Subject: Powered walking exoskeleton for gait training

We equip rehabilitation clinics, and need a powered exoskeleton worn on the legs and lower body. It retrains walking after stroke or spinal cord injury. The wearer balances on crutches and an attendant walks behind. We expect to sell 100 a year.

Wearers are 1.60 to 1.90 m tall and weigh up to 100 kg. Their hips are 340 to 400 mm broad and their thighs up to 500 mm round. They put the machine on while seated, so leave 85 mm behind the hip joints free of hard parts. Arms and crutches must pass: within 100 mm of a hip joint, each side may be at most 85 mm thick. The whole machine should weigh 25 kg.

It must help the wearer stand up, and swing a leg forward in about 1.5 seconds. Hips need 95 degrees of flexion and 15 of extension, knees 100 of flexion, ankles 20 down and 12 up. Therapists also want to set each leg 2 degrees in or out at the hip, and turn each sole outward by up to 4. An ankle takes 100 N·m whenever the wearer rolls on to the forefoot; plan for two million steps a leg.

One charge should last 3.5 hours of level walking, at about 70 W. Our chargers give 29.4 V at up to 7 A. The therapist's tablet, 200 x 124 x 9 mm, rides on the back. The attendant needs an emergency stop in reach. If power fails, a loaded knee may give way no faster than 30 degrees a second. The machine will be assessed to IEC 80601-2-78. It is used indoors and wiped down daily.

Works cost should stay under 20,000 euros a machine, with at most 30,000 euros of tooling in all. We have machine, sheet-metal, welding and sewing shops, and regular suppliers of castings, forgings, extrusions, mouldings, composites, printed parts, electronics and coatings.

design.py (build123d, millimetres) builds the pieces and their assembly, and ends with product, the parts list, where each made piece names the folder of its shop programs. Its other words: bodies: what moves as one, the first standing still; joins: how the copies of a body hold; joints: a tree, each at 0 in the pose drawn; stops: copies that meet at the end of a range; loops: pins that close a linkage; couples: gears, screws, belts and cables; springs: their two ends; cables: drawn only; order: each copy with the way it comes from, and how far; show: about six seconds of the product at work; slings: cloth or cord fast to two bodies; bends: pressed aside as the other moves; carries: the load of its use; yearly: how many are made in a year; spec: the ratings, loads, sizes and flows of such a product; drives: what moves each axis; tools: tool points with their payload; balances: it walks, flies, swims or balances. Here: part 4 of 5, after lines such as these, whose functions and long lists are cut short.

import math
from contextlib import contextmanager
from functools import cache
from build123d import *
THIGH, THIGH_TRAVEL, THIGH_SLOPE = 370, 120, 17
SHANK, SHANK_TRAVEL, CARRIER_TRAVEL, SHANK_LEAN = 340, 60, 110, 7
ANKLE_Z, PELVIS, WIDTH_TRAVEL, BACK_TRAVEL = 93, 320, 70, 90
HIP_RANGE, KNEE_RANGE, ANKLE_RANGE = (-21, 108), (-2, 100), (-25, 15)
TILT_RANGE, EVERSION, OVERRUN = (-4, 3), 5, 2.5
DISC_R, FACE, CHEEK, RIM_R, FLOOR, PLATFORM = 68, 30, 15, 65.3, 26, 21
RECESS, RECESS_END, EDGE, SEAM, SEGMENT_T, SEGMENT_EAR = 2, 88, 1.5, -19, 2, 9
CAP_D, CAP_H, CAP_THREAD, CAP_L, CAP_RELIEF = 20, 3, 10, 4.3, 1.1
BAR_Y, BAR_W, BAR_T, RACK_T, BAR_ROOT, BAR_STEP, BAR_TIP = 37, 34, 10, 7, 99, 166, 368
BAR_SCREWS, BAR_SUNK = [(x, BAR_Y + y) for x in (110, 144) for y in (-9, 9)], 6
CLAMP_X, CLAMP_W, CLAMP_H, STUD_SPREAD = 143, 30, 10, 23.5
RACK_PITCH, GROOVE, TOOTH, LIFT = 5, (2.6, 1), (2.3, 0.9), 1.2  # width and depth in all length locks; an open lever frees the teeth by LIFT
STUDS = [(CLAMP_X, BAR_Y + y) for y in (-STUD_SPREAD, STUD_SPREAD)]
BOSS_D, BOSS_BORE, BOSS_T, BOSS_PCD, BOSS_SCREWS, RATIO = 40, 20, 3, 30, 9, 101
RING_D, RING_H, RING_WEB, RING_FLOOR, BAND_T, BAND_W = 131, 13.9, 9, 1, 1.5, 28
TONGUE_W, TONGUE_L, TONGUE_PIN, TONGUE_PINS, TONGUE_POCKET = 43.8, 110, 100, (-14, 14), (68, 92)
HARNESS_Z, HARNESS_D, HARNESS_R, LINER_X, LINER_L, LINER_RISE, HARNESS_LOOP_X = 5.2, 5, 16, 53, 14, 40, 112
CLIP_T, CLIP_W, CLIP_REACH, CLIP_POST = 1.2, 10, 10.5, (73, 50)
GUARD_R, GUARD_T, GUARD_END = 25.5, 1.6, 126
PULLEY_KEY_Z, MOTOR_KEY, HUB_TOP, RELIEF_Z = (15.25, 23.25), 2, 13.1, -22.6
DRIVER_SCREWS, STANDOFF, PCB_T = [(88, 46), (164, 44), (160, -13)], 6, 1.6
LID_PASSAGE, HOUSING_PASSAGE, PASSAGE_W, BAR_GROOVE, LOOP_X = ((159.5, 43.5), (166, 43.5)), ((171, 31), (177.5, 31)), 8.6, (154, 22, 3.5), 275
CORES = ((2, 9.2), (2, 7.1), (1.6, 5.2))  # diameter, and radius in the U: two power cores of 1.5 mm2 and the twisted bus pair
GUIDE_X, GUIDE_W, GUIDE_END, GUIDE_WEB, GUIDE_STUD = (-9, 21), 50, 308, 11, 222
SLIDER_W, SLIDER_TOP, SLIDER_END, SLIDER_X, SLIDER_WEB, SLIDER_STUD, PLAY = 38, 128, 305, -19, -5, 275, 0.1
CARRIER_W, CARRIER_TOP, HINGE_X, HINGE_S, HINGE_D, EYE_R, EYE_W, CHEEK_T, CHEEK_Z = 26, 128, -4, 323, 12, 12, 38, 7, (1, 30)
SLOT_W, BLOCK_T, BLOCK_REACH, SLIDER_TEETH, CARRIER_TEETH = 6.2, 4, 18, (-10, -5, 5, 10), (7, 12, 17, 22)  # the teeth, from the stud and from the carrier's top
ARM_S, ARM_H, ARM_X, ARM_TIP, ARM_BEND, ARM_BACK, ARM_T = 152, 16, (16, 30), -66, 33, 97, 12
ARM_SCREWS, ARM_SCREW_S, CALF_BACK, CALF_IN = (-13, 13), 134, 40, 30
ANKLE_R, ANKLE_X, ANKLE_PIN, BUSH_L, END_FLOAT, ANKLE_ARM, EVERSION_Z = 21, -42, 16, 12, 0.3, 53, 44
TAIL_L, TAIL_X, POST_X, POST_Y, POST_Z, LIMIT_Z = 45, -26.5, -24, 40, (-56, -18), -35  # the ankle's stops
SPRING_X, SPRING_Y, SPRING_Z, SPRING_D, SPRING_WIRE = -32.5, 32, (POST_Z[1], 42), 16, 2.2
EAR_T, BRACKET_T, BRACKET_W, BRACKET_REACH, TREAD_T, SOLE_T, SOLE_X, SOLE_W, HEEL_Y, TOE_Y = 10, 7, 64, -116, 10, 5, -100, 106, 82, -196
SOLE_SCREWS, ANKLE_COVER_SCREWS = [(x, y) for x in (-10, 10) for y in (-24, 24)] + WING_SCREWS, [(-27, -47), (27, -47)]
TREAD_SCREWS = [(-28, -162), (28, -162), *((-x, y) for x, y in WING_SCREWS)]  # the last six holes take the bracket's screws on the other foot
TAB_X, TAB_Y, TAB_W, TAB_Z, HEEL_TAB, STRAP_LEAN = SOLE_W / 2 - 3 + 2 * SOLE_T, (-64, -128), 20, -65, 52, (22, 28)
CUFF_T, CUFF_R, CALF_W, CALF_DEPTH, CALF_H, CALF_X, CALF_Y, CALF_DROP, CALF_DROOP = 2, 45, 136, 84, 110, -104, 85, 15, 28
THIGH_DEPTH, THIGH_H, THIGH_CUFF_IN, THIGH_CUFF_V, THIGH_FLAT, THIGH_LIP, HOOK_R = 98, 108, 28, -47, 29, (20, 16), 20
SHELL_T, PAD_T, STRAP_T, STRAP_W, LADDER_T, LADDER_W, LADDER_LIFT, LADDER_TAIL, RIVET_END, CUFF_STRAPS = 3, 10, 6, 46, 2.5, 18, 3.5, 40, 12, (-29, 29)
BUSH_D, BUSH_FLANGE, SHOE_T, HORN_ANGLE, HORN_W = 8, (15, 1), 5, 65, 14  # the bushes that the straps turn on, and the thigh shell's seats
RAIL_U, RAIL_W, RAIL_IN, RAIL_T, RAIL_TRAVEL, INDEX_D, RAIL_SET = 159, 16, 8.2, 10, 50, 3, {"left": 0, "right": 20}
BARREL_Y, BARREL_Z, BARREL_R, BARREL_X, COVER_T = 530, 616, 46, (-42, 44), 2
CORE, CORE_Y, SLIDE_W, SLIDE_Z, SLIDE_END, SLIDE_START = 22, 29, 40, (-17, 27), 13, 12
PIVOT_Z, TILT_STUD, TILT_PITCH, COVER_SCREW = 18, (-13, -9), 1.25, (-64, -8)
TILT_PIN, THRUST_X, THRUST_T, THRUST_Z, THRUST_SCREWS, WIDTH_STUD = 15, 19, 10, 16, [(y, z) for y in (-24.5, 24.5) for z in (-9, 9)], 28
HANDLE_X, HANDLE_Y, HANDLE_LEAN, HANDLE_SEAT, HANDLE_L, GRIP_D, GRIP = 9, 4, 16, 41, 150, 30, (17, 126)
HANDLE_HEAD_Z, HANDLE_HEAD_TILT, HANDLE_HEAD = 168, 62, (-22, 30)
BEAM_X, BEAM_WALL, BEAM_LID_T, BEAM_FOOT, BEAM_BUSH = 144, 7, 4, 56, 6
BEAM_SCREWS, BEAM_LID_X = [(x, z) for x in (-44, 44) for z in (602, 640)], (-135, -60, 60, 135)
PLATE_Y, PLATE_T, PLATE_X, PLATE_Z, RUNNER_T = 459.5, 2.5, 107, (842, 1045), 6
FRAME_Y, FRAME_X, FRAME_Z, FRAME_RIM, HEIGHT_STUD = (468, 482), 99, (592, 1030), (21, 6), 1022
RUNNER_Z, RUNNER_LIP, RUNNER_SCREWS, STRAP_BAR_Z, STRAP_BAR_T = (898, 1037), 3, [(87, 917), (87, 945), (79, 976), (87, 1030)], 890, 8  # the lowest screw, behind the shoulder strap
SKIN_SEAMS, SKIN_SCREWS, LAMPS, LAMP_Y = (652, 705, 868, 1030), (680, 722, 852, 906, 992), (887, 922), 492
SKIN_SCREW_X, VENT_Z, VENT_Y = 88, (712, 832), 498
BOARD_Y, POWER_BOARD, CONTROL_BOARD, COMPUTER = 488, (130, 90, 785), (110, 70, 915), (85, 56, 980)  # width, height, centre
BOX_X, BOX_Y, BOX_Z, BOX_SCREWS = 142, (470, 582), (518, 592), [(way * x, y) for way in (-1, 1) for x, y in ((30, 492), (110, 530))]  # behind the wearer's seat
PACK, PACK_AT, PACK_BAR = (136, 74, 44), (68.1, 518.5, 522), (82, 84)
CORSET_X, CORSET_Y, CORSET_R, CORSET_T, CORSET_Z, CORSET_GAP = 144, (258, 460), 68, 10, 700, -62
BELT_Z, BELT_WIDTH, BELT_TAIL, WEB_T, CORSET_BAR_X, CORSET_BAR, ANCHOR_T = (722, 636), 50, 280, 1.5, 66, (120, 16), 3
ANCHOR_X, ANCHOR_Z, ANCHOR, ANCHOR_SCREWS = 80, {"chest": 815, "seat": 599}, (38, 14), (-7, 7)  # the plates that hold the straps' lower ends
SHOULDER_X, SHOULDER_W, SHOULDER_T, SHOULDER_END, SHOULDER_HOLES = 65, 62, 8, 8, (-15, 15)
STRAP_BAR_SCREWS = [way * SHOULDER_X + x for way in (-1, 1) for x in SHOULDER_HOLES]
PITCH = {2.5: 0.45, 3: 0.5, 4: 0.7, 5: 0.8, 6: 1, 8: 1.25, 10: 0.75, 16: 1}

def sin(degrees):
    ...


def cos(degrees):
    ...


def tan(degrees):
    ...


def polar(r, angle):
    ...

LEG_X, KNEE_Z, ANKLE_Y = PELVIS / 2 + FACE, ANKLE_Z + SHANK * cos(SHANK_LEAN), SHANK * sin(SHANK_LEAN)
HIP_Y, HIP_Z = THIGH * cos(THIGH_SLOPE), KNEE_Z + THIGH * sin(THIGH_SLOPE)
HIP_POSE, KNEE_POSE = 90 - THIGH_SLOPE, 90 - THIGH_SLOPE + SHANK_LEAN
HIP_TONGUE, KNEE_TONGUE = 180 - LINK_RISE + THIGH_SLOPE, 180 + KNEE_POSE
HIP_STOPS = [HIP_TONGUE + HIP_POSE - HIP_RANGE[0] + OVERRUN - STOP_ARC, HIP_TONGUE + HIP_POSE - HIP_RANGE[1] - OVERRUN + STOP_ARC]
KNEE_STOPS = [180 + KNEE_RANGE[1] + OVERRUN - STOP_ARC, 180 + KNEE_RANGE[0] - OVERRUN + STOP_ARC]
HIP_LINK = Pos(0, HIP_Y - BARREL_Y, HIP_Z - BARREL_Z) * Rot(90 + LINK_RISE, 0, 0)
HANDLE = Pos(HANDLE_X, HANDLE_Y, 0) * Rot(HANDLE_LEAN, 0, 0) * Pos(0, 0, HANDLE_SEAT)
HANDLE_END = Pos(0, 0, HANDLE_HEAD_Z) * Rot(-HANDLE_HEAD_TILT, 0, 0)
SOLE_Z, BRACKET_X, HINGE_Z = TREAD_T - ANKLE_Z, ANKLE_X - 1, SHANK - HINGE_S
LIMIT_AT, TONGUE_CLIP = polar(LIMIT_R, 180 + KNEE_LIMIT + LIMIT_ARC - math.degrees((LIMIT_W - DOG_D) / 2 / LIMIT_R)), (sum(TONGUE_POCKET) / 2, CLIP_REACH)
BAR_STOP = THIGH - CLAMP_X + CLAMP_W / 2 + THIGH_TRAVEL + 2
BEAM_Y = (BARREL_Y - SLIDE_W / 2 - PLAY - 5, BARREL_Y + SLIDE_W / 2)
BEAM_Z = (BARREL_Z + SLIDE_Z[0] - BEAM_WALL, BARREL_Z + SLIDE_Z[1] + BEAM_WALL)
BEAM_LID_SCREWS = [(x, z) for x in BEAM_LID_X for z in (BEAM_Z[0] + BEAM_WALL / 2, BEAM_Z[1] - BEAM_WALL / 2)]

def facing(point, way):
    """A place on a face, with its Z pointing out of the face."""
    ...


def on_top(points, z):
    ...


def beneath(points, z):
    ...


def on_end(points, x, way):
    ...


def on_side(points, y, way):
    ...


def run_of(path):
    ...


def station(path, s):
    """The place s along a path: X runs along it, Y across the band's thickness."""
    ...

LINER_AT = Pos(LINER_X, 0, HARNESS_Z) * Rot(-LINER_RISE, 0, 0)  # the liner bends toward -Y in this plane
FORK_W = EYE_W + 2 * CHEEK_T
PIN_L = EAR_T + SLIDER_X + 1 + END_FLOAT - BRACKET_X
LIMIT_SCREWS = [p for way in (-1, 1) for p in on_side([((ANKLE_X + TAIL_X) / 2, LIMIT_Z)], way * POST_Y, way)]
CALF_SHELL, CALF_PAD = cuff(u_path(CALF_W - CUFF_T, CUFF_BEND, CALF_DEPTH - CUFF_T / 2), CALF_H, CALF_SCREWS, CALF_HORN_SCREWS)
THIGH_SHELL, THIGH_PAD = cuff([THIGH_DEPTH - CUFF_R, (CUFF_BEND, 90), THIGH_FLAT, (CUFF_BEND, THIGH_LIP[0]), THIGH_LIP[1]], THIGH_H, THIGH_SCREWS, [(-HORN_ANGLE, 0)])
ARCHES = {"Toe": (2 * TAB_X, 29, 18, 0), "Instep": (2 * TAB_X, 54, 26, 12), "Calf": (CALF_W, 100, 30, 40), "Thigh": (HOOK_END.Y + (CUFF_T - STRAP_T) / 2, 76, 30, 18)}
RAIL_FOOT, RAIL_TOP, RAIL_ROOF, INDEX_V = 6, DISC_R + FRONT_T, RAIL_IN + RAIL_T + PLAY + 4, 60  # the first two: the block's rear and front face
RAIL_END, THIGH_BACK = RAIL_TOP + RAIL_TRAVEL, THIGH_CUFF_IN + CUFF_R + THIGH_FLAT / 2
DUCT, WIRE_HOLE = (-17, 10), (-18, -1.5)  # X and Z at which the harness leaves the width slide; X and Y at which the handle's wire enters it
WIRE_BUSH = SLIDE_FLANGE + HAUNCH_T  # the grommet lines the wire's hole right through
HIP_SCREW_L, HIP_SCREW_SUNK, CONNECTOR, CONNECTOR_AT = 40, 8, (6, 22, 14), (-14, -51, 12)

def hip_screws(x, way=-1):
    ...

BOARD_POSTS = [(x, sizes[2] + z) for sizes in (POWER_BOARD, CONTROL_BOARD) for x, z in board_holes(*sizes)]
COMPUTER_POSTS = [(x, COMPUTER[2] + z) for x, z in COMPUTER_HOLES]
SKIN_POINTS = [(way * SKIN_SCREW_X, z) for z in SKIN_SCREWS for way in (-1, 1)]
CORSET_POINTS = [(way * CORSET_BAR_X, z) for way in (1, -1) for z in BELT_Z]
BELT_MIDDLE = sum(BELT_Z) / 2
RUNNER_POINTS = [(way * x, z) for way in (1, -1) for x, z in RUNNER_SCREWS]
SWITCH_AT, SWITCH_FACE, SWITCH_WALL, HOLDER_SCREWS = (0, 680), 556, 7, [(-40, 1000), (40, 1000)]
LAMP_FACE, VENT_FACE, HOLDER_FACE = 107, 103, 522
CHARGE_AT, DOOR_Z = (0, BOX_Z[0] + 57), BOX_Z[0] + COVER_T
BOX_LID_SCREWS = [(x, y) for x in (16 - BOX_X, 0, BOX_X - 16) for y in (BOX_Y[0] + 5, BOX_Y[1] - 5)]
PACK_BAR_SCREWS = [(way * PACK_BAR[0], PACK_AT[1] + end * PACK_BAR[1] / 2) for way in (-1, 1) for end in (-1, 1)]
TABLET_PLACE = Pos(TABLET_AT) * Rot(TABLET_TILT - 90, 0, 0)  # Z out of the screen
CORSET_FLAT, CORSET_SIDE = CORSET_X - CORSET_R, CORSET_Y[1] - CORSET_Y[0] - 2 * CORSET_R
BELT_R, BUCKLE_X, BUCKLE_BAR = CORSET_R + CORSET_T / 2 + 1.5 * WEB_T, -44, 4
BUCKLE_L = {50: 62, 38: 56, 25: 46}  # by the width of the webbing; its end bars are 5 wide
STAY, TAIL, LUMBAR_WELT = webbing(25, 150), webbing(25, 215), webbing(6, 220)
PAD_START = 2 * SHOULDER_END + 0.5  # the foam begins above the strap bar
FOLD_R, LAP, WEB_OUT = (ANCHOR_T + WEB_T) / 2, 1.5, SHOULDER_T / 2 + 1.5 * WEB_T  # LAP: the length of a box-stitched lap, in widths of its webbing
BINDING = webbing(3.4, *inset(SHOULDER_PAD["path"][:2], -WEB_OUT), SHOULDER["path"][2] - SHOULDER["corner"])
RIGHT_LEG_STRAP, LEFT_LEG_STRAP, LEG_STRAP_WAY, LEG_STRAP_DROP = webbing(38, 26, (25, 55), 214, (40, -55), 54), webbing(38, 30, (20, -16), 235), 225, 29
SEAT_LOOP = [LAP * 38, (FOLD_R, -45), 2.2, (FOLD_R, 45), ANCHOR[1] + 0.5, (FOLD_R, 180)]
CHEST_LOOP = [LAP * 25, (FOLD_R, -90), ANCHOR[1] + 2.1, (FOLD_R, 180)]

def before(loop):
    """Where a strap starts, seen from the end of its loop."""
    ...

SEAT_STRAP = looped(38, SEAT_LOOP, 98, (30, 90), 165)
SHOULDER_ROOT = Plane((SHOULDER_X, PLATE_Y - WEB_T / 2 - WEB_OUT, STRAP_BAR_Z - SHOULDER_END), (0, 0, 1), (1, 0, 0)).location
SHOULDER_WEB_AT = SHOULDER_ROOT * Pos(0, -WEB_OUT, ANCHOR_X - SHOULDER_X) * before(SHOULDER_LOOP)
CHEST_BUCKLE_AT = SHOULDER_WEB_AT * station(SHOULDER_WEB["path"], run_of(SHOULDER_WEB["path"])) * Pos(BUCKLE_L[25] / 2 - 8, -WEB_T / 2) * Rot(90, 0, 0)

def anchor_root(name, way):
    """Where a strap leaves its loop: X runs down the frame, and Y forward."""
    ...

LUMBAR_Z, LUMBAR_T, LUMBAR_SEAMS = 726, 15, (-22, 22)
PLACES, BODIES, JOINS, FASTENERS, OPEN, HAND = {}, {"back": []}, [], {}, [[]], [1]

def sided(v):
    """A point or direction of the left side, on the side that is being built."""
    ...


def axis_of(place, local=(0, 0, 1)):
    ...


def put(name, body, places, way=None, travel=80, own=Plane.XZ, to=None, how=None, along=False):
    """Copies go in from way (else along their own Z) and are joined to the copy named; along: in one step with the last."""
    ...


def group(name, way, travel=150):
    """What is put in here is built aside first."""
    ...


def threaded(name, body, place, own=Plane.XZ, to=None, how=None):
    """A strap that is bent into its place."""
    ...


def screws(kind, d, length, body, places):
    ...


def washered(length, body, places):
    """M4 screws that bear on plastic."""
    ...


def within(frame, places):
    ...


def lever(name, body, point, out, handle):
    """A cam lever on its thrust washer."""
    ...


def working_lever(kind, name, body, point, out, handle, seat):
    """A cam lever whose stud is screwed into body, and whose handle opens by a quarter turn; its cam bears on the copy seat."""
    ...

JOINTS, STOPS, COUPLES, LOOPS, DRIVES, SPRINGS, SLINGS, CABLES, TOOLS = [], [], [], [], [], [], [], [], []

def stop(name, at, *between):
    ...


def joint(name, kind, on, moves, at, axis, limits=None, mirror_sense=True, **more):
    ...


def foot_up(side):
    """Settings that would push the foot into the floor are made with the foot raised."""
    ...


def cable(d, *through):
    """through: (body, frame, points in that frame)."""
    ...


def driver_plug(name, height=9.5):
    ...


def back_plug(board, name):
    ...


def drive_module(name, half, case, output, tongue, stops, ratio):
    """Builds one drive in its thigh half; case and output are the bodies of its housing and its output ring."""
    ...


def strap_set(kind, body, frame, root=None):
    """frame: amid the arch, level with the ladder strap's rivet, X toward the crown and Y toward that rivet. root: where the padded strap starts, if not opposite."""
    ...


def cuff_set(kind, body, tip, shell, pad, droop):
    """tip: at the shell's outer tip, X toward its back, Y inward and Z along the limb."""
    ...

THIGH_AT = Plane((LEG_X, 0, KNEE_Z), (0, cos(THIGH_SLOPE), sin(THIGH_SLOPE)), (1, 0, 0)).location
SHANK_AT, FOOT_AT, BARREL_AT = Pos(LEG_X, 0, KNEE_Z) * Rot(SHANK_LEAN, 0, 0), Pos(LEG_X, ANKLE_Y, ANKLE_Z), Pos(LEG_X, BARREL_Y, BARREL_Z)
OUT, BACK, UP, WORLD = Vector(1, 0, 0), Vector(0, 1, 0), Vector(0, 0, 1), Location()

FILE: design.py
def thigh(side, sign):
    upper, lower, rail_body = f"{side} upper thigh", f"{side} lower thigh", f"{side} thigh cuff"
    HAND[0] = 1  # the drives are the same on both sides, not mirrored
    knee = Pos((sign - 1) * LEG_X, 0, 0) * THIGH_AT
    hip, rearward, front = knee * Pos(THIGH, 0, 0) * Rot(0, 180, 0), axis_of(knee, (1, 0, 0)), axis_of(knee, (0, 1, 0))
    knee_case, _ = drive_module(f"{side} knee", knee, lower, f"{side} shank", KNEE_TONGUE, KNEE_STOPS, RATIO)
    with group(f"{side} hip drive", rearward, 60):
        hip_case, _ = drive_module(f"{side} hip", hip, upper, f"{side} pelvis arm", HIP_TONGUE, HIP_STOPS, -RATIO)
    level = FACE - RECESS + BAR_GROOVE[2] / 2
    for (d, r), out, into, shift in zip(CORES, ("out", "out", "bus out"), ("in", "in", "bus in"), (-2.5, 2.5, 0)):
        near, far, pole = BAR_Y - r, BAR_Y + r, Vector(0, shift, 0 if shift else -10)
        start, end = Vector(driver_plug(out, 16)) + pole, Vector(driver_plug(into, 16)) + pole
        rise = [start, (157, start.Y - 1, 9), (164, (start.Y + near) / 2, 12), (172, near + 3, 7), (176, near + 3, -3), (177, near + 2, -17), (175.5, near, -24), (171, near, 1.2 - level), (165, near, -level), (THIGH - LOOP_X, near, -level)]
        turn = [(LOOP_X + x, BAR_Y + y, level) for x, y in (polar(r, a) for a in range(-60, 91, 30))]
        # The side of the U that crosses the gap is bonded in the bar's groove; the side that rolls stays under the hip half.
        cable(d, (upper, hip, rise), (lower, knee, [*turn, (172, far, level), (166, far, level - 1), (160, far, 23), (153, far, 16), (147.5, end.Y, 9), end]))
    HAND[0] = sign
    free = foot_up(side)
    for way, where in ((1, "outer"), (-1, "inner")):
        face, lock = THIGH_AT * Pos(0, BAR_Y, way * (FACE - RECESS)) * Rot(90 - 90 * way, 0, 0), f"{side} {where} bar clamp"
        bar = put("Thigh bar", lower, face, travel=30)
        screws("Cap", 5, 10, lower, within(face, on_top([(x, y - BAR_Y) for x, y in BAR_SCREWS], BAR_T - BAR_SUNK)))
        pin = put("Dowel 4x10", lower, face * Pos(BAR_STOP, 0, 0.5), travel=20, to=bar, how="press")
        bridge, opened = face * Pos(THIGH - CLAMP_X, 0, RECESS), {}
        clamp = put("Bar clamp", lock, bridge, travel=30)
        for y, edge in ((-way * STUD_SPREAD, "rear"), (way * STUD_SPREAD, "front")):
            top, name = bridge * Pos(0, y, CLAMP_H), f"{side} {edge} thigh {'lever' if way > 0 else 'knob'}"
            if way > 0:
                seat = put("Thrust washer", lock, top, travel=30)
                shut = working_lever("Long", name, upper, top.position + OUT * 3, OUT, -rearward, seat)
                opened[name] = 90
            else:
                shut, seat = put("Clamp knob", name, top, travel=30), clamp
                opened[name] = 360 * LIFT / PITCH[6]
                joint(name, "screw", upper, name, top.position, -OUT, (0, opened[name]), pitch=PITCH[6], holds_by=[shut, seat])
        joint(lock, "slide", upper, lock, bridge.position, OUT * way, (0, LIFT), holds_by=[shut, seat], after=opened)
        free.update({**opened, lock: LIFT})
    joint(f"{side} thigh length", "slide", upper, lower, bridge.position, -rearward, (0, THIGH_TRAVEL), holds_by=[clamp, bar], after=free)
    stop(f"{side} thigh length", THIGH_TRAVEL, pin, clamp)
    stop(f"{side} thigh length", 0, knee_case, hip_case)
    inner = THIGH_AT * Pos(0, 0, -FACE) * Rot(0, 180, 0)
    rail_at, middle, index = inner * Plane((-RAIL_U, -RAIL_SET[side], 0), (0, 0, 1), (-1, 0, 0)).location, RAIL_IN + RAIL_T / 2, f"{side} index knob"
    with group(f"{side} cuff rail", -OUT, 30):
        rail = put("Cuff rail", rail_body, rail_at, own=Plane.XY)
        pin = put("Dowel 4x12", rail_body, rail_at * Pos(middle, RAIL_FOOT - 2, RAIL_W / 2 - 8), travel=20, to=rail, how="press")
    bridge = put(f"{side.title()} cuff block", lower, inner, travel=30, own=Plane.YZ)
    screws("Cap", 6, 20, lower, within(inner, on_top([(-x, y) for x, y in STUDS], 13)))
    top = rail_at * facing((middle, RAIL_END, 0), (0, 1, 0))
    washer = put("Large washer", rail_body, top, travel=20)
    screws("Button", 5, 8, rail_body, top * Pos(0, 0, 1.2))
    seat = inner * facing((-RAIL_U - RAIL_W / 2 - 13, INDEX_V, middle), (-1, 0, 0))
    point, out = put("Index knob", index, seat, travel=18), 3.5 * 360 / PITCH[6]
    joint(index, "screw", lower, index, seat.position, axis_of(seat), (0, out), pitch=PITCH[6], holds_by=[point, rail])
    ends = [-RAIL_SET[side], RAIL_TRAVEL - RAIL_SET[side]]  # when either cuff is set back, the knee's limit screw is turned in, and keeps the two apart
    joint(rail_body, "slide", lower, rail_body, seat.position + axis_of(seat, (0, 0, -21)), -front, ends, holds_by=[point, rail], after={index: out})
    stop(rail_body, ends[0], pin, bridge)
    stop(rail_body, ends[1], washer, bridge)
    tip = THIGH_AT * Plane((RAIL_U, THIGH_CUFF_V - RAIL_SET[side] + THIGH_DEPTH, -FACE - THIGH_CUFF_IN - CUFF_T / 2), (0, -1, 0), (1, 0, 0)).location
    put("Thigh shoe", rail_body, rail_at * Plane((THIGH_BACK, THIGH_CUFF_V - SHOE_T, 0), (1, 0, 0), (0, 1, 0)).location, travel=20)
    cuff_set("Thigh", rail_body, tip, THIGH_SHELL, THIGH_PAD, 0)
    joint(f"{side} hip", "hinge", f"{side} pelvis arm", upper, (LEG_X, HIP_Y, HIP_Z), -OUT, [a - HIP_POSE for a in HIP_RANGE])
    joint(f"{side} knee", "hinge", lower, f"{side} shank", (LEG_X, 0, KNEE_Z), OUT, [a - KNEE_POSE for a in KNEE_RANGE])
    return hip


def foot(side):
    body, sole = f"{side} foot", FOOT_AT * Pos(SOLE_X, 0, SOLE_Z)
    bracket = put("Foot bracket", body, FOOT_AT)
    put("Ankle pin", body, FOOT_AT * Pos(BRACKET_X - EAR_T, 0, 0) * Rot(0, 90, 0), -OUT, 40, to=bracket, how="press")
    # The limit screws have a locking patch; screwed in, each takes up to 15 degrees off its end of the range.
    screws("Set", 8, 20, body, [FOOT_AT * p * Pos(0, 0, 1.2) for p in LIMIT_SCREWS])
    screws("Cap", 6, 8, body, FOOT_AT * Pos(SPRING_X, SPRING_Y, SPRING_Z[0]))
    plate = put("Sole plate", body, sole, -OUT, 120, Plane.YZ)
    screws("Sunk", 4, 10, body, within(sole, on_top(SOLE_SCREWS, SOLE_T)))
    with group(f"{side} tread", -UP, 30):
        tread = put("Tread", body, sole * Pos(0, 0, -TREAD_T / 2), own=Plane.XY)
        put("Insert M4", body, within(sole, on_top(TREAD_SCREWS, 0)), travel=15, to=tread, how="press")
    JOINS.append([tread, plate, "glue"])
    screws("Sunk", 4, 10, body, within(sole, on_top(TREAD_SCREWS, SOLE_T)))
    half = TAB_X + SHELL_T / 2
    put("Heel cup", body, FOOT_AT * Pos(SOLE_X + half, HEEL_TAB - 10, TAB_Z) * Rot(0, 0, 90), BACK, 60, Plane.XZ.offset(-half))
    for way in (-1, 1):
        washered(8, body, [FOOT_AT * facing((SOLE_X + way * (half + SHELL_T / 2), HEEL_TAB, TAB_Z), (way, 0, 0))])
    for kind, y, lean in zip(("Instep", "Toe"), TAB_Y, STRAP_LEAN):
        strap_set(kind, body, FOOT_AT * Pos(SOLE_X, y, TAB_Z) * Rot(lean, 0, 0) * Plane((0, 0, 0), (0, 0, 1), (0, -1, 0)).location)
    TOOLS.append({"on": plate, "at": sided((sole * Pos(0, -40, SOLE_T)).position), "payload_kg": 6})  # the swinging leg of a 100 kg wearer, as one mass at the sole
    return bracket


def shank(side):
    guide_body, slider_body, carrier_body, ankle_body, arm_body, cuff_body = [f"{side} {n}" for n in ("shank", "slider", "carrier", "ankle", "calf arm", "calf cuff")]
    down, rear, at = -axis_of(SHANK_AT), axis_of(SHANK_AT, (0, 1, 0)), lambda *p: (SHANK_AT * Pos(*p)).position
    guide = put("Shank guide", guide_body, SHANK_AT)
    slider = put("Shank slider", slider_body, SHANK_AT, -OUT, 40)
    # An open lever lets the teeth of slider or carrier lift out of their rack; only then does the stage slide.
    seat, handle, lift = [f"{side} slider {n}" for n in ("seat", "lever", "lift")]
    rest = put("Slot block", seat, Plane(at(GUIDE_X[1], 0, -GUIDE_STUD), down, OUT).location, travel=20)
    cam = working_lever("Wide", handle, slider_body, at(GUIDE_X[1] + BLOCK_T, 0, -GUIDE_STUD), OUT, rear, rest)
    joint(f"{side} shank length", "slide", guide_body, seat, at(GUIDE_X[1] - 2, 0, -GUIDE_STUD), down, (0, SHANK_TRAVEL), holds_by=[slider, guide], after={**foot_up(side), handle: 90, lift: LIFT})
    joint(lift, "slide", seat, slider_body, at(GUIDE_X[1], 0, -GUIDE_STUD), -OUT, (0, LIFT), holds_by=[cam, rest], after={handle: 90})
    carrier = put("Ankle carrier", carrier_body, SHANK_AT, -OUT, 40)
    seat, handle, lift = [f"{side} carrier {n}" for n in ("seat", "lever", "lift")]
    rest = put("Slot block", seat, Plane(at(SLIDER_X, 0, -SLIDER_STUD), -down, -OUT).location, travel=20)
    cam = working_lever("Short", handle, slider_body, at(SLIDER_X - BLOCK_T, 0, -SLIDER_STUD), -OUT, rear, rest)
    joint(lift, "slide", slider_body, seat, at(SLIDER_X, 0, -SLIDER_STUD), -OUT, (0, LIFT), holds_by=[cam, rest], after={handle: 90})
    joint(f"{side} shank extension", "slide", seat, carrier_body, at(HINGE_X, 0, -SLIDER_STUD), down, (0, CARRIER_TRAVEL), holds_by=[carrier, slider], after={**foot_up(side), handle: 90, lift: LIFT})
    ankle, foot_body, knob_body = SHANK_AT * Pos(0, 0, -SHANK), f"{side} foot", f"{side} eversion knob"
    knob_at = ankle * facing((SLIDER_X - 16, 0, EVERSION_Z), (-1, 0, 0))
    with group(f"{side} ankle", -OUT, 60):
        housing = put(f"{side.title()} ankle housing", ankle_body, ankle, own=Plane.YZ)
        put("Flanged bush", ankle_body, within(ankle, on_end([(0, 0)], ANKLE_X, -1) + on_end([(0, 0)], SLIDER_X, 1)), travel=20, to=housing, how="press")
        screws("Cap", 6, 8, ankle_body, within(FOOT_AT, beneath([(SPRING_X, SPRING_Y)], SPRING_Z[1])))
        jack = put("Eversion knob", knob_body, knob_at, travel=20)  # bears on the carrier, so that weight can't undo the set eversion
        with group(foot_body, -OUT, 40):
            bracket = foot(side)
        end = FOOT_AT * facing((BRACKET_X - EAR_T + PIN_L, 0, 0), (1, 0, 0))
        put("End washer", foot_body, end, travel=20)
        screws("Button", 6, 12, foot_body, end * Pos(0, 0, 3))
        put("Ankle cover", foot_body, FOOT_AT * Plane.YZ.offset(POST_X).location, travel=20, own=Plane.YZ)
        screws("Button", 3, 6, foot_body, within(FOOT_AT, on_end(ANKLE_COVER_SCREWS, POST_X + COVER_T, 1)))
        spring = put("Return spring", ankle_body, FOOT_AT * Pos(SPRING_X, SPRING_Y, SPRING_Z[0]), BACK, 30)
    SPRINGS.append({"copy": spring, "from": [foot_body, sided((FOOT_AT * Pos(SPRING_X, SPRING_Y, SPRING_Z[0])).position)], "to": [ankle_body, sided((FOOT_AT * Pos(SPRING_X, SPRING_Y, SPRING_Z[1])).position)]})
    front = SHANK_AT * facing((HINGE_X, -FORK_W / 2, -HINGE_S), (0, -1, 0))
    put("Hinge sleeve", carrier_body, front, travel=60)
    lever("Cam lever 20", carrier_body, at(HINGE_X, FORK_W / 2, -HINGE_S), rear, -down)
    joint(f"{side} eversion", "hinge", carrier_body, ankle_body, at(HINGE_X, 0, -HINGE_S), -rear, (0, EVERSION), holds_by=[jack, carrier], after=foot_up(side))
    turns = round(360 * (EVERSION_Z - 4 - HINGE_Z) * tan(EVERSION) / PITCH[8], -1)
    joint(knob_body, "screw", ankle_body, knob_body, knob_at.position, OUT, (0, turns), pitch=PITCH[8], holds_by=[jack, carrier], after={**foot_up(side), f"{side} eversion": EVERSION})
    ends = [a - SHANK_LEAN for a in ANKLE_RANGE]
    joint(f"{side} ankle", "hinge", ankle_body, foot_body, (LEG_X + (ANKLE_X + SLIDER_X) / 2, ANKLE_Y, ANKLE_Z), -OUT, ends, after=foot_up(side))
    for angle in ends:
        stop(f"{side} ankle", angle, housing, bracket)
    pin = put("Dowel 4x8", guide_body, SHANK_AT * facing((GUIDE_WEB + 0.2, 0, -ARM_S), (1, 0, 0)), travel=20, to=guide, how="press")
    arm = put("Calf arm", arm_body, SHANK_AT * Pos(0, 0, -ARM_S), OUT, 40, Plane.XY)
    clamp = put("Arm clamp", guide_body, SHANK_AT, OUT, 20)
    screws("Button", 6, 20, guide_body, within(SHANK_AT, on_end([(ARM_SCREWS[0], -ARM_SCREW_S)], ARM_X[1] + 4, 1)))
    lever("Cam lever 25", guide_body, at(ARM_X[1] + 4, ARM_SCREWS[1], -ARM_SCREW_S), OUT, down)
    joint(f"{side} calf cuff back", "slide", guide_body, arm_body, at(sum(ARM_X) / 2, 0, -ARM_S), rear, (0, CALF_BACK), holds_by=[clamp, arm])
    stop(f"{side} calf cuff back", CALF_BACK, pin, arm)
    with group(cuff_body, -rear, 120):  # built aside, where a driver reaches the horns' screws
        shoe = put("Calf shoe", cuff_body, SHANK_AT * Plane((CALF_X, CALF_Y, -ARM_S), (1, 0, 0), (0, 1, 0)).location, -rear, 20, Plane.YZ)
        cuff_set("Calf", cuff_body, SHANK_AT * Pos(CALF_X + (CALF_W - CUFF_T) / 2, CALF_Y - CALF_DEPTH, -ARM_S - CALF_DROP) * Rot(0, 0, 90), CALF_SHELL, CALF_PAD, CALF_DROOP)
    lever("Cam lever 20", cuff_body, at(CALF_X, ARM_BACK + ARM_T, -ARM_S), rear, OUT)
    joint(f"{side} calf cuff in", "slide", arm_body, cuff_body, at(CALF_X, ARM_BACK, -ARM_S), -OUT, (0, CALF_IN), holds_by=[shoe, arm], after={"left width": WIDTH_TRAVEL})


def cover_arm(side, half, way, travel):
    put(f"{side.title()} {half} arm cover", f"{side} pelvis arm", BARREL_AT, OUT * way, travel, Plane.YZ)
    screws("Button", 4, 12, f"{side} pelvis arm", within(BARREL_AT, on_end([COVER_SCREW], way * (CORE + 4), way)))

def pelvis_arm(side):
    slide_body, arm_body, knob_body, nut_body = [f"{side} {n}" for n in ("width slide", "pelvis arm", "tilt knob", "tilt nut")]
    at, title = lambda *p: (BARREL_AT * Pos(*p)).position, side.title()
    slide = put(f"{title} width slide", slide_body, BARREL_AT, own=Plane.YZ)
    put("Cable bush", slide_body, BARREL_AT * Pos(*WIRE_HOLE, SLIDE_Z[1] - WIRE_BUSH - 0.5), travel=10, to=slide, how="glue")
    nut = put("Threaded pin", nut_body, BARREL_AT * Rot(90, 0, 0), BACK, 50)
    arm = put(f"{title} pelvis arm", arm_body, BARREL_AT, OUT, 60, Plane.YZ)
    put("Dowel 10x55", arm_body, BARREL_AT * facing((0, -27, PIVOT_Z), (0, 1, 0)), travel=70, to=arm, how="press")
    with group(f"{side} tilt screw", OUT, 50):
        plate_at = BARREL_AT * Plane((THRUST_X, 0, 0), (0, 1, 0), (1, 0, 0)).location
        put("Thrust plate", arm_body, plate_at, own=Plane.XY.offset(THRUST_T / 2))
        bolt = put("Tilt screw", knob_body, plate_at * Pos(0, 0, THRUST_T), travel=50)
        put("Thin nut M8", knob_body, plate_at * Pos(0, 0, -4.03), -OUT, 40, to=bolt, how="glue")  # run up to the plate, and set with strong thread lock
    screws("Button", 4, 16, arm_body, within(plate_at, on_top(THRUST_SCREWS, THRUST_T)))
    handle = BARREL_AT * HANDLE
    post = put("Handle post", arm_body, handle, travel=30)
    put("Grip", arm_body, handle, travel=170, to=post, how="glue")
    head = put("Handle head", arm_body, handle, travel=40, own=Plane.YZ, to=post, how="glue")
    button = handle * HANDLE_END * Pos(0, 0, HANDLE_HEAD[1])
    put("Insert M16", arm_body, button, travel=20, to=head, how="press")  # all inserts are knurled, and melted in hot
    put("Emergency stop" if side == "left" else "Pause button", arm_body, button, travel=40)
    cover_arm(side, "inner", -1, 220)
    put("Tilt knob", knob_body, plate_at * Pos(0, 0, THRUST_T) * Rot(0, 0, 120), travel=30, to=bolt, how="glue")
    put("Spacer 18", slide_body, BARREL_AT * facing((TILT_STUD[0], CORE_Y, TILT_STUD[1]), (0, 1, 0)), travel=30)
    lever("Cam lever 40", slide_body, at(TILT_STUD[0], CORE_Y + 18, TILT_STUD[1]), BACK, -OUT)
    joint(f"{side} width", "slide", "back", slide_body, (BEAM_X / 2, BARREL_Y, BARREL_Z), OUT, (0, WIDTH_TRAVEL), holds_by=[slide, "Beam lid-1"])
    apart = {"left width": WIDTH_TRAVEL, **foot_up(side)}  # the legs are set apart before either is tilted
    joint(f"{side} tilt", "hinge", slide_body, arm_body, at(0, 0, PIVOT_Z), -BACK, TILT_RANGE, holds_by=[slide, arm], after=apart)
    turns = [round(360 * PIVOT_Z * sin(a) / TILT_PITCH) for a in TILT_RANGE]
    joint(knob_body, "hinge", arm_body, knob_body, at(CORE, 0, 0), OUT, turns, False, holds_by=[slide, arm], after=apart)
    joint(nut_body, "slide", arm_body, nut_body, at(0, 0, 0), OUT)
    COUPLES.append({"follows": nut_body, "drive": knob_body, "ratio": -TILT_PITCH / 360, "between": [nut, bolt]})
    LOOPS.append({"between": [slide_body, nut_body], "at": sided(at(0, 0, 0)), "axis": [0, 1, 0], "type": "slot", "along": [0, 0, 1]})


def rear_face(x, y, z):
    """A place whose X is the product's x, and whose Z points backward."""
    return Plane((x, y, z), (1, 0, 0), (0, 1, 0)).location


def front_face(x, y, z):
    return Plane((x, y, z), (1, 0, 0), (0, -1, 0)).location


def back():
    put("Back frame", "back", WORLD, -BACK, 40)
    screws("Cap", 6, 20, "back", on_side(BEAM_SCREWS, FRAME_Y[0] + 6.5, -1))
    put("Standoff", "back", on_side(BOARD_POSTS, FRAME_Y[1], 1))
    put("Small standoff", "back", on_side(COMPUTER_POSTS, FRAME_Y[1], 1))
    for name, sizes in (("Power board", POWER_BOARD), ("Control board", CONTROL_BOARD), ("Computer module", COMPUTER)):
        put(name, "back", rear_face(0, BOARD_Y, sizes[2]), travel=30)
    screws("Button", 3, 6, "back", on_side(BOARD_POSTS, BOARD_Y + PCB_T, 1))
    screws("Button", 2.5, 6, "back", on_side(COMPUTER_POSTS, BOARD_Y + PCB_T, 1))
    for k, name in enumerate(("Lower", "Middle", "Upper")):
        with group(f"{name} back cover", BACK, 90):
            cover = put(f"{name} back cover", "back", WORLD)
            put("Insert M3", "back", on_side([p for p in SKIN_POINTS if SKIN_SEAMS[k] < p[1] < SKIN_SEAMS[k + 1]], FRAME_Y[1], -1), travel=15, to=cover, how="press")
            if k == 0:
                put("Power switch", "back", rear_face(SWITCH_AT[0], SWITCH_FACE, SWITCH_AT[1]), travel=40)
                put("Panel nut", "back", front_face(SWITCH_AT[0], SWITCH_FACE - SWITCH_WALL, SWITCH_AT[1]), travel=30)
            for way in (-1, 1):
                if k == 1:
                    put("Side vent", "back", Plane((way * VENT_FACE, VENT_Y, sum(VENT_Z) / 2), (0, 0, 1), (way, 0, 0)).location, travel=20, to=cover, how="glue")
                if k == 2:
                    put("Status lamp", "back", on_end([(LAMP_Y, z) for z in LAMPS], way * LAMP_FACE, way), travel=20, to=cover, how="glue")
            if k == 2:
                put("Insert M4", "back", on_side(HOLDER_SCREWS, HOLDER_FACE, 1), travel=15, to=cover, how="press")
                holder = put("Tablet holder", "back", WORLD, BACK, 30)
                screws("Button", 4, 10, "back", on_side(HOLDER_SCREWS, HOLDER_FACE + 4, 1))
                put("Tablet", "back", TABLET_PLACE, OUT, 220, to=holder, how="snap")
    screws("Cap", 3, 12, "back", on_side(SKIN_POINTS, FRAME_Y[0] + 6, -1))
    with group("battery case", -UP, 30):
        case = put("Battery case", "back", WORLD)
        put("Insert M3", "back", beneath(BOX_LID_SCREWS, DOOR_Z) + beneath(PACK_BAR_SCREWS, PACK_AT[2]), travel=15, to=case, how="press")
        put("Charging socket", "back", rear_face(CHARGE_AT[0], BOX_Y[1], CHARGE_AT[1]), travel=30)
        put("Panel nut", "back", front_face(CHARGE_AT[0], BOX_Y[1] - COVER_T, CHARGE_AT[1]), travel=20)
    screws("Button", 4, 10, "back", beneath(BOX_SCREWS, BOX_Z[1] - 4))
    for way in (-1, 1):
        put("Battery pack", "back", Pos(way * PACK_AT[0], *PACK_AT[1:]), -UP, 70)
        put("Pack bar", "back", Pos(way * PACK_BAR[0], *PACK_AT[1:]) * Rot(180, 0, 0), travel=20)
    screws("Sunk", 3, 8, "back", beneath(PACK_BAR_SCREWS, DOOR_Z))
    put("Battery door", "back", Pos(0, 0, BOX_Z[0]), -UP, 20)
    screws("Button", 3, 8, "back", beneath(BOX_LID_SCREWS, BOX_Z[0]))
    with group("back plate", UP, 320):
        plate = put("Back plate", "back plate", front_face(0, PLATE_Y + PLATE_T, 0))
        runners = [put(f"{side} runner", "back plate", WORLD, BACK, 20) for side in ("Left", "Right")]
        screws("Button", 4, 8, "back plate", on_side(RUNNER_POINTS, PLATE_Y, -1))
        put("Yoke pad", "back plate", front_face(0, PLATE_Y, PLATE_Z[0] + 18), travel=20, to=plate, how="glue")  # on hook-and-loop tape
        for way in (-1, 1):
            root = Pos((way - 1) * SHOULDER_X, 0, 0) * SHOULDER_ROOT
            with group(f"shoulder strap {way}", -BACK, 60):
                cloth = put("Shoulder cloth", "back plate", root * Pos(0, -(SHOULDER_T + WEB_T) / 2))
                pad = put("Shoulder pad", "back plate", root * Pos(PAD_START, 0), to=cloth, how="glue")
                for edge in (-1, 1):
                    put("Shoulder binding", "back plate", root * Pos(PAD_START, -WEB_OUT, edge * (SHOULDER_W / 2 - BINDING["high"])), OUT * edge, 20, to=cloth, how="sew")
                web = threaded("Shoulder webbing", "back plate", Pos((way - 1) * ANCHOR_X, 0, 0) * SHOULDER_WEB_AT, to=cloth, how="sew")
                put("Chest buckle", "back plate", Pos((way - 1) * ANCHOR_X, 0, 0) * CHEST_BUCKLE_AT * Rot(0, 0, 180), travel=20, to=web, how="sew")
        put("Strap bar", "back plate", front_face(0, PLATE_Y - 2 * WEB_T, STRAP_BAR_Z), OUT, 220)
        screws("Button", 5, 12, "back plate", on_side([(x, STRAP_BAR_Z) for x in STRAP_BAR_SCREWS], PLATE_Y + PLATE_T, 1))
    for way in (-1, 1):
        lever("Cam lever 20", "back", (way * PLATE_X, sum(FRAME_Y) / 2, HEIGHT_STUD), OUT * way, -UP)
    joint("back height", "slide", "back", "back plate", (0, FRAME_Y[0], HEIGHT_STUD), UP, (0, BACK_TRAVEL), holds_by=[runners[0], "Back frame-1"])


def anchor(name, way, loop):
    """The strap ends in a loop, closed by a box stitch; the plate slides into it, and both are screwed to the frame."""
    root, place = anchor_root(name, way) * before(loop), front_face(way * ANCHOR_X, FRAME_Y[0] - WEB_T, ANCHOR_Z[name])
    strap_copy = threaded(f"{name.title()} strap", "back", root)
    put("Anchor plate", "back", place, OUT * way, 50)
    washered(16, "back", within(place, on_top([(x, 0) for x in ANCHOR_SCREWS], ANCHOR_T + WEB_T)))
    return strap_copy, root


def on_strap(name, strap_copy, root, path, s, turned):
    """A buckle's half, on the outside of a hanging strap."""
    place = root * station(path, s) * Pos(0, -WEB_T / 2) * Rot(90, 0, 0) * Rot(0, 0, turned)
    put(name, "back", place, travel=20, to=strap_copy, how="sew")


def corset():
    flank, front = CORSET_X + CORSET_T / 2 + 1.5 * WEB_T, CORSET_Y[0] - CORSET_T / 2 - 2 * WEB_T
    for way in (-1, 1):
        path = [*SEAT_STRAP["path"], BUCKLE_L[38] / 2 - 8]
        on_strap("Buckle socket", *anchor("seat", way, SEAT_LOOP), path, run_of(path), 180)
    with group("corset", -BACK, 260):
        for side, way in (("Left", 1), ("Right", -1)):
            spine = Plane((way, CORSET_Y[1], CORSET_Z), (way, 0, 0), (0, 0, -way)).location
            wing_copy = put(f"{side} corset wing", "back", spine, UP, 260)
            cloth = put(f"{side} corset cloth", "back", spine * Pos(0, -(CORSET_T + WEB_T) / 2), UP, 260, to=wing_copy, how="glue")
            belts = [threaded(f"{side} belt", "back", Pos(0, 0, z - CORSET_Z) * spine * Pos(0, CORSET_R - BELT_R), to=cloth, how="sew") for z in BELT_Z]
            for y in (378, 340)[:1 + (way < 0)]:
                put("Corset stay", "back", Plane((way * (flank + WEB_T), y, BELT_Z[1] - 25), (0, 0, 1), (0, 1, 0)).location, UP, 160, to=belts[0], how="sew")
            if way > 0:
                for belt, z in zip(belts, BELT_Z):
                    put("Buckle", "back", front_face(BUCKLE_X, front, z), travel=20, to=belt, how="sew")
                put("Corset stay", "back", Plane((56, front - WEB_T / 2, BELT_Z[1] - 25), (0, 0, 1), (1, 0, 0)).location, -BACK, 20, to=belts[0], how="sew")
                tail = put("Front tail", "back", Plane((8, front - WEB_T / 2, BELT_Z[0] + 25), (0, 0, -1), (1, 0, 0)).location, -BACK, 20, to=belts[0], how="sew")
                put("Strap adjuster", "back", front_face(8, front - WEB_T, BELT_Z[1] + 8) * Rot(0, 0, 90), travel=20, to=tail, how="sew")
                root, path, s = Plane((flank + WEB_T, 352, BELT_Z[0] + 2), (0, -cos(LEG_STRAP_DROP), -sin(LEG_STRAP_DROP)), (0, sin(LEG_STRAP_DROP), -cos(LEG_STRAP_DROP))).location, LEFT_LEG_STRAP["path"], 72
                hanging = threaded("Left leg strap", "back", root, to=belts[0], how="sew")
            else:
                out = Vector(*polar(1, LEG_STRAP_WAY), 0)
                root, path, s = Plane(Vector(-CORSET_FLAT, CORSET_Y[0] + CORSET_R, BELT_Z[0]) + out * (BELT_R + WEB_T), -UP, (-UP).cross(out)).location, RIGHT_LEG_STRAP["path"], 84
                hanging = threaded("Right leg strap", "back", root, to=belts[0], how="sew")
            on_strap("Buckle plug", hanging, root, path, s, 0)
    for way in (-1, 1):
        put("Corset bar", "back", front_face(way * CORSET_BAR_X, FRAME_Y[0] - 2 * WEB_T, BELT_MIDDLE), travel=15)
    screws("Button", 5, 16, "back", on_side(CORSET_POINTS, FRAME_Y[0] - 2 * WEB_T - ANCHOR_T, -1))
    lumbar = front_face(0, CORSET_Y[1] - CORSET_T / 2, LUMBAR_Z)
    pad = put("Lumbar pad", "back", lumbar, travel=15, to=wing_copy, how="glue")  # on hook-and-loop tape
    put("Lumbar welt", "back", [lumbar * Plane((x, -run_of(LUMBAR_WELT["path"]) / 2, LUMBAR_T + WEB_T / 2), (0, 1, 0), (1, 0, 0)).location for x in LUMBAR_SEAMS], -BACK, 15, to=pad, how="glue")
    for way in (-1, 1):
        SLINGS.append([anchor("chest", way, CHEST_LOOP)[0], "back", "back plate"])


def wiring():
    """The leads of the back; all that go down pass through the middle of the pelvis beam."""
    beam, bay, socket, top = BARREL_Y - 5, PACK_AT[1] + PACK[1] / 2 + 8, PACK_AT[2] + PACK[2] / 2, PACK_AT[2] + PACK[2] + 7
    for way, side in ((-1, "right"), (1, "left")):
        cable(5, ("back", WORLD, [(way * (PACK_AT[0] - 5), bay, socket), (way * 46, bay + 3, socket), (way * 32, bay + 5, socket + 11), (way * 26, bay - 1, top - 2), (way * 18, bay - 16, top), (way * 9, beam + 9, top + 4), (way * 5, beam + 5, BOX_Z[1] - 2), (way * 4, beam + 5, BEAM_Z[1] - 22), (way * 5, beam + 5, BEAM_Z[1]), (way * 17, beam, 676), (way * 18, 522, 722), (way * 18, 514, 744), back_plug(POWER_BOARD, f"{side} pack")]))
        for z in LAMPS:
            cable(1.5, ("back", WORLD, [(way * (LAMP_FACE - 7), LAMP_Y, z), (way * 92, LAMP_Y + 3, z), (way * 72, LAMP_Y + 11, (z + CONTROL_BOARD[2]) / 2), (way * 54, LAMP_Y + 12, CONTROL_BOARD[2]), back_plug(CONTROL_BOARD, f"{side} lamps")]))
    cable(4, ("back", WORLD, [(0, BOX_Y[1] - 10, CHARGE_AT[1]), (0, 548, CHARGE_AT[1]), (0, beam + 5, BOX_Z[1] - 9), (0, beam, BOX_Z[1] + 8), (0, beam, BEAM_Z[1]), (0, 515, 672), (0, 516, 722), (0, 511, 744), back_plug(POWER_BOARD, "charger")]))
    cable(2, ("back", WORLD, [(0, SWITCH_FACE - 26, SWITCH_AT[1]), (0, 523, 684), (6, 518, 730), (12, 512, 800), (17, 505, 820), back_plug(POWER_BOARD, "switch")]))
    cable(3, ("back", WORLD, [back_plug(POWER_BOARD, "link"), (-15, 510, 830), (-15, 513, 855), (-15, 510, 879), back_plug(CONTROL_BOARD, "link")]))
    cable(3, ("back", WORLD, [back_plug(CONTROL_BOARD, "computer"), (6, 505, 948), (22, 506, 958), (30, BOARD_Y + 11, 968)]))


def harness(side, hip):
    """Power and bus from the back to a hip driver, and the wires of the handle's button; both have a loop in the back for the width's travel."""
    slide, arm, upper, beam = f"{side} width slide", f"{side} pelvis arm", f"{side} upper thigh", BARREL_Y - 5
    # Both halves are made and tested with their plugs on, and meet under the outer arm cover; the leg's half is laid in while the hip's lid is off.
    lane, (x, y, z), half = -HAND[0] * HARNESS_Z, CONNECTOR_AT, CONNECTOR[1] / 2 - 1
    cable(HARNESS_D, ("back", WORLD, [back_plug(POWER_BOARD, "left leg"), (46, 514, 744), (60, 524, 726), (78, 524, 702), (74, 520, 674), (50, 512, 665), (28, 508, 676), (11, 513, 671), (5, beam - 5, BEAM_Z[1] + 4), (5, beam - 5, BEAM_Z[1] - 12), (18, beam - 3, 626)]),
          (slide, BARREL_AT, [(-130, 2, -4), (-90, 4, 14), (-58, 2, -2), (-31, -2, 8), (DUCT[0] - 1, -15, DUCT[1])]), (arm, BARREL_AT, [(DUCT[0] + 1, -30, DUCT[1]), (x, y + half, z)]))
    cable(1.6, ("back", WORLD, [back_plug(POWER_BOARD, "left leg"), (41, 505, 750), (46, 509, 751), (51, 505, 752), back_plug(POWER_BOARD, "left bus")]))  # the bus pair leaves the sleeve at the power plug
    cable(HARNESS_D, (arm, BARREL_AT, [(x, y - half, z)]), (arm, BARREL_AT * HIP_LINK, [((2 * lane + x) / 3, 2, -TONGUE_L - 22), (0.8 * lane, 0, -TONGUE_L - 6), *[(lane, 0, -s) for s in (TONGUE_L - 6, TONGUE_CLIP[0], LINER_X + 6)]]))
    hand, HAND[0] = HAND[0], 1  # the drives are not mirrored
    clip = Vector(CLIP_POST[0], CLIP_POST[1] + CLIP_REACH, CHEEK + CLIP_T + HARNESS_D / 2)
    level, inner = (CHEEK + PLATFORM) / 2, GUARD_R + (GUARD_T + HARNESS_D) / 2 + PLAY
    rise = [(x, y - HARNESS_R, 0) for x, y in (polar(HARNESS_R, a) for a in range(90, 181, 18))]
    wrap = [(*polar(r, HIP_TONGUE - a), z) for r, a, z in ((42.5, 31, 19.5), (44, 46, 20), (40, 68, 20), (37, 100, level))]
    turn = [(HARNESS_LOOP_X + x, (clip.Y + inner) / 2 + y, level) for x, y in (polar((clip.Y - inner) / 2, a) for a in range(-90, 91, 30))]
    cable(HARNESS_D, (arm, hip * Rot(0, 0, HIP_TONGUE) * LINER_AT, rise),
          (upper, hip, [*wrap, (40, inner, level), (80, inner, level), (HARNESS_LOOP_X - 10, inner, level), *turn, (HARNESS_LOOP_X - 10, clip.Y, level), clip + (CLIP_W, 0), clip - (CLIP_W / 2, 0)]))
    CABLES[-2]["through"] += CABLES[-1]["through"]
    CABLES.pop()
    for (d, _), plug, shift, pole in zip(CORES, (driver_plug("in", 16), driver_plug("in", 16), driver_plug("bus in", 4)), (-2.1, 0, 1.9), (-2.5, 2.5, 0)):  # the sleeve ends at the clip
        end, y, r = Vector(plug) + (0, pole), clip.Y + shift, 7
        down = [(clip.X - CLIP_W / 2 - 2 + x, y, clip.Z - r + z) for x, z in (polar(r, a) for a in range(90, 271, 30))]
        cable(d, (upper, hip, [(clip.X - CLIP_W / 2 + 1, clip.Y + 0.7 * shift, clip.Z), *down, (clip.X, y, clip.Z - 2 * r), (100, y, 6), (126, (y + 3 * end.Y) / 4, 10), (end.X - 9, end.Y, 10.5), (end.X - 2.5, end.Y, 7.5), end]))
    HAND[0] = hand
    cable(2, (arm, BARREL_AT * HANDLE, [(HANDLE_END * Pos(0, 0, 2)).position, (0, 0, HANDLE_HEAD_Z - 10), (0, 0, HANDLE_L - 10), (0, 0, 20), (0, 0, 4), (0, 0, -3), (-1, 0, -9)]), (arm, BARREL_AT, [(3, -3, SLIDE_Z[1] + 1.6), (-8, -1, SLIDE_Z[1] + 1.6), (-14, WIRE_HOLE[1], SLIDE_Z[1] + 1)]),
          (slide, BARREL_AT, [(*WIRE_HOLE, SLIDE_Z[1] - 2), (-19, -2, 18), (-23, -4, 15), (-30, -8, 15), (-50, -13, 18), (-90, -12, 18), (-160, -8, 18)]), ("back", WORLD, [(8, beam + 1, BEAM_Z[1] - 10), (8, beam + 1, BEAM_Z[1] + 2), (22, 540, 662), (56, 544, 662), (84, 538, 684), (80, 532, 716), (58, 524, 752), (40, 512, 800), (38, 507, 878), back_plug(CONTROL_BOARD, "emergency stop")]))


beam_copy = put("Pelvis beam", "back", WORLD)
for z, way in zip(BEAM_Z, (-1, 1)):
    put("Beam bush", "back", facing((0, BARREL_Y - 5, z - way * BEAM_BUSH), (0, 0, way)), travel=12, to=beam_copy, how="glue")
SIDES = (("left", 1), ("right", -1))
for side, HAND[0] in SIDES:
    with group(f"{side} pelvis arm", OUT, 150):
        pelvis_arm(side)
HAND[0] = 1
put("Beam lid", "back", front_face(0, BEAM_Y[1] + BEAM_LID_T, 0), BACK, 20)
screws("Cap", 4, 12, "back", on_side(BEAM_LID_SCREWS, BEAM_Y[1] + BEAM_LID_T, 1))
for side, HAND[0] in SIDES:
    lever("Cam lever 20", f"{side} width slide", (WIDTH_STUD, BEAM_Y[1] + BEAM_LID_T, BARREL_Z + sum(SLIDE_Z) / 2), BACK, OUT)
HAND[0] = 1
back()
for side, sign in SIDES:
    HAND[0] = sign
    with group(f"{side} leg", axis_of(HIP_LINK), 60):
        hip = thigh(side, sign)
        with group(f"{side} shank", -axis_of(SHANK_AT), 60):
            shank(side)
        put("Knee pin", f"{side} shank", within(SHANK_AT, on_end([(y, -TONGUE_PIN) for y in TONGUE_PINS], FACE, 1)), travel=70)
    put("Hip screw", f"{side} pelvis arm", within(BARREL_AT, hip_screws(HIP_SCREW_SUNK + HIP_SCREW_L - FACE)), travel=62)
    put("Hip connector", f"{side} pelvis arm", BARREL_AT * Pos(CONNECTOR_AT), OUT, 40)
    cover_arm(side, "outer", 1, 50)
    harness(side, hip)
    HAND[0] = 1
corset()
wiring()


def made(name, material, finish, **more):
    return {name: {"folder": name.lower().replace(" ", "_"), "material": material, "finish": finish, **more}}


def bought(name, what, material, finish, grams, **more):
    return {name: {"bought": what, "material": material, "finish": finish, "grams": grams, **more}}


def thread(male, d, start, end, pitch=None):
    return {"male": male, "d": d, "pitch": pitch or PITCH[d], "from": list(start), "to": list(end)}


def bought_lever(name, stud, reach, grams):
    return bought(name, f"cam lever M6 x {stud}, {reach} long", "aluminium with a steel stud", "black paint", grams, threads=[thread(True, 6, (0, 0, 0), (0, 0, -stud))])


def bought_working_lever(kind, stud, reach, grams):
    what = f"cam lever M6 x {stud}, {reach} long"
    return {**bought(f"{kind} cam stud", what, "steel", "blackened steel", 9, threads=[thread(True, 6, (0, 0, 0), (0, 0, -stud))]), **bought(f"{kind} cam handle", what, "aluminium", "black paint", grams - 9)}


def bought_knob(name, d, length, head, grams, point=0):
    what = f"knurled knob {head} with steel stud M{d} x {length}" + ", dog point" * bool(point)
    return bought(name, what, "stainless steel with a PA6 head", BLACK, grams, threads=[thread(True, d, (0, 0, 0), (0, 0, point - length))])


AL, AL7, SHEET, STAINLESS = "aluminium 6061-T6", "aluminium 7075-T6", "aluminium 5052-H32", "stainless steel 303"
SILVER, ANODISED, GREY, BLACK, CLOTH, WEBBING = "aluminium", "#1f2022 anodised", "#4b5052 paint", "#1d1e20 plastic", "#1a1a1c fabric", "#3a393b fabric"
REDUCER = "strain wave reducer, ultra-flat cup component set 25, 100 to 1, 47 N m rated, 110 N m peak, boss reamed for three dowels"
MOTOR = "frameless torque motor 60 x 10, bore 33, 0.5 N m, 24 V 200 W, Hall sensors"
ROLLER = "crossed roller bearing 100 x 116 x 8, sealed, 13.9 kN"
BARREL = [thread(True, 16, (0, 0, 0), (0, 0, -10))]
SOCKET = HANDLE.position, (HANDLE * Pos(0, 0, -10)).position

PIECES = {
    **made("Drive housing", AL, SILVER, threads=[thread(False, CAP_THREAD, (0, 0, -FACE), (0, 0, RELIEF_Z))]),
    **made("Drive lid", AL, SILVER, threads=[thread(False, CAP_THREAD, (0, 0, FACE), (0, 0, FLOOR))]),
    **made("Axis cap", STAINLESS, "stainless steel", threads=[thread(True, CAP_THREAD, (0, 0, -CAP_RELIEF), (0, 0, -CAP_L))]),
    **made("Segment cover", AL, SILVER), **made("Housing segment cover", AL, SILVER), **made("Knee front cover", AL, SILVER), **made("Hip front cover", AL, SILVER), **made("Rear cover", "PA12", "#2a2b2d plastic"),
    **made("Output ring", AL7, SILVER), **made("Joint band", "ABS", "#262628 plastic", flexible=True), **made("Cable liner", "PA12", BLACK),
    **made("Inner clamp ring", AL7, SILVER), **made("Outer clamp ring", AL, SILVER), **made("Flexspline washer", "stainless steel 304", "stainless steel"),
    **made("Input shaft", STAINLESS, "stainless steel"), **made("Motor shaft", AL7, SILVER), **made("Motor can", AL, SILVER), **made("Motor cap", AL, SILVER),
    **made("Thigh bar", AL7, SILVER), **made("Bar clamp", AL7, SILVER), **made("Slot block", AL7, SILVER),
    **made("Driver board", "FR4", "green"), **made("Power board", "FR4", "green"), **made("Control board", "FR4", "green"),
    **made("Shank guide", AL, SILVER, threads=[thread(False, 8, (-FACE, y, -TONGUE_PIN), (-RING_H, y, -TONGUE_PIN)) for y in TONGUE_PINS]),
    **made("Knee pin", AL7, SILVER, threads=[thread(True, 8, (0, 0, 13 - 2 * FACE), (0, 0, -2 * FACE))]),
    **made("Shank slider", AL, SILVER), **made("Ankle carrier", AL7, SILVER), **made("Left ankle housing", AL7, SILVER), **made("Right ankle housing", AL7, SILVER),
    **made("Ankle pin", "alloy steel 42CrMo4", "blackened steel"), **made("Foot bracket", AL7, ANODISED), **made("Ankle cover", SHEET, ANODISED), **made("Return spring", "spring steel", "zinc steel"),
    **made("Hinge sleeve", "alloy steel 42CrMo4", "blackened steel"), **made("End washer", "stainless steel 304", "stainless steel"),
    **made("Sole plate", SHEET, "#262628 paint"), **made("Tread", "rubber", "black rubber"), **made("Heel cup", "ABS", BLACK),
    **made("Calf arm", AL7, SILVER), **made("Arm clamp", AL7, SILVER), **made("Calf shoe", AL, SILVER), **made("Left cuff block", AL, SILVER), **made("Right cuff block", AL, SILVER), **made("Cuff rail", AL7, SILVER),
    **made("Thigh shoe", AL, SILVER), **made("Strap bush", AL, ANODISED), **made("Ladder bush", AL, ANODISED),
    **made("Calf shell", AL, "black paint"), **made("Thigh shell", AL, "black paint"), **made("Pad welt", "fabric", CLOTH), **made("Calf pad", "foam", "#202022 plastic"), **made("Thigh pad", "foam", "#202022 plastic"),
    **{k: v for kind in ARCHES for k, v in made(f"{kind} strap", "fabric", CLOTH).items()},
    **{k: v for kind in ARCHES for k, v in bought(f"{kind} ladder strap", f"toothed ladder strap 18 wide, {kind.lower()} length", "TPU", BLACK, 9).items()},
    **made("Left pelvis arm", AL7, SILVER, threads=[thread(False, 16, *SOCKET)]), **made("Right pelvis arm", AL7, SILVER, threads=[thread(False, 16, *[(-p.X, p.Y, p.Z) for p in SOCKET])]),
    **made("Left width slide", AL, SILVER), **made("Right width slide", AL, SILVER), **made("Threaded pin", "alloy steel 42CrMo4", "blackened steel", threads=[thread(False, 8, (-TILT_PIN / 2, 0, 0), (TILT_PIN / 2, 0, 0))]), **made("Thrust plate", AL7, SILVER),
    **made("Tilt knob", "PA12", "#34383a paint"), **made("Handle head", "PA12", GREY), **made("Handle post", AL7, SILVER, threads=[thread(True, 16, (0, 0, -2), (0, 0, -8.5))]),
    **{k: v for side in ("Left", "Right") for half in ("outer", "inner") for k, v in made(f"{side} {half} arm cover", "PA12", GREY).items()},
    **made("Pelvis beam", AL, SILVER), **made("Beam lid", AL, SILVER), **made("Back frame", AL, SILVER), **made("Back plate", SHEET, "#5c6b73 paint"),
    **made("Left runner", AL, ANODISED), **made("Right runner", AL, ANODISED), **made("Strap bar", AL, ANODISED),
    **made("Corset bar", AL, ANODISED), **made("Anchor plate", AL, ANODISED), **made("Pack bar", SHEET, SILVER),
    **{k: v for level in ("Lower", "Middle", "Upper") for k, v in made(f"{level} back cover", "PA12", "#383c3e paint").items()},
    **made("Side vent", "PA12", BLACK), **made("Battery case", "PA12", "#383c3e paint"), **made("Battery door", "ABS", BLACK), **made("Tablet holder", "PA12", BLACK),
    **{k: v for name in ("Right corset wing", "Left corset wing", "Lumbar pad", "Yoke pad", "Shoulder pad") for k, v in made(name, "foam", "#202022 fabric").items()},
    **{k: v for name in ("Right corset cloth", "Left corset cloth", "Shoulder cloth", "Shoulder binding", "Lumbar welt") for k, v in made(name, "fabric", CLOTH).items()},
    **{k: v for name in ("Right belt", "Left belt", "Corset stay", "Front tail", "Shoulder webbing", "Chest strap") for k, v in made(name, "fabric", "#29292b fabric").items()},
    **made("Right leg strap", "fabric", WEBBING), **made("Left leg strap", "fabric", WEBBING), **made("Seat strap", "fabric", WEBBING),
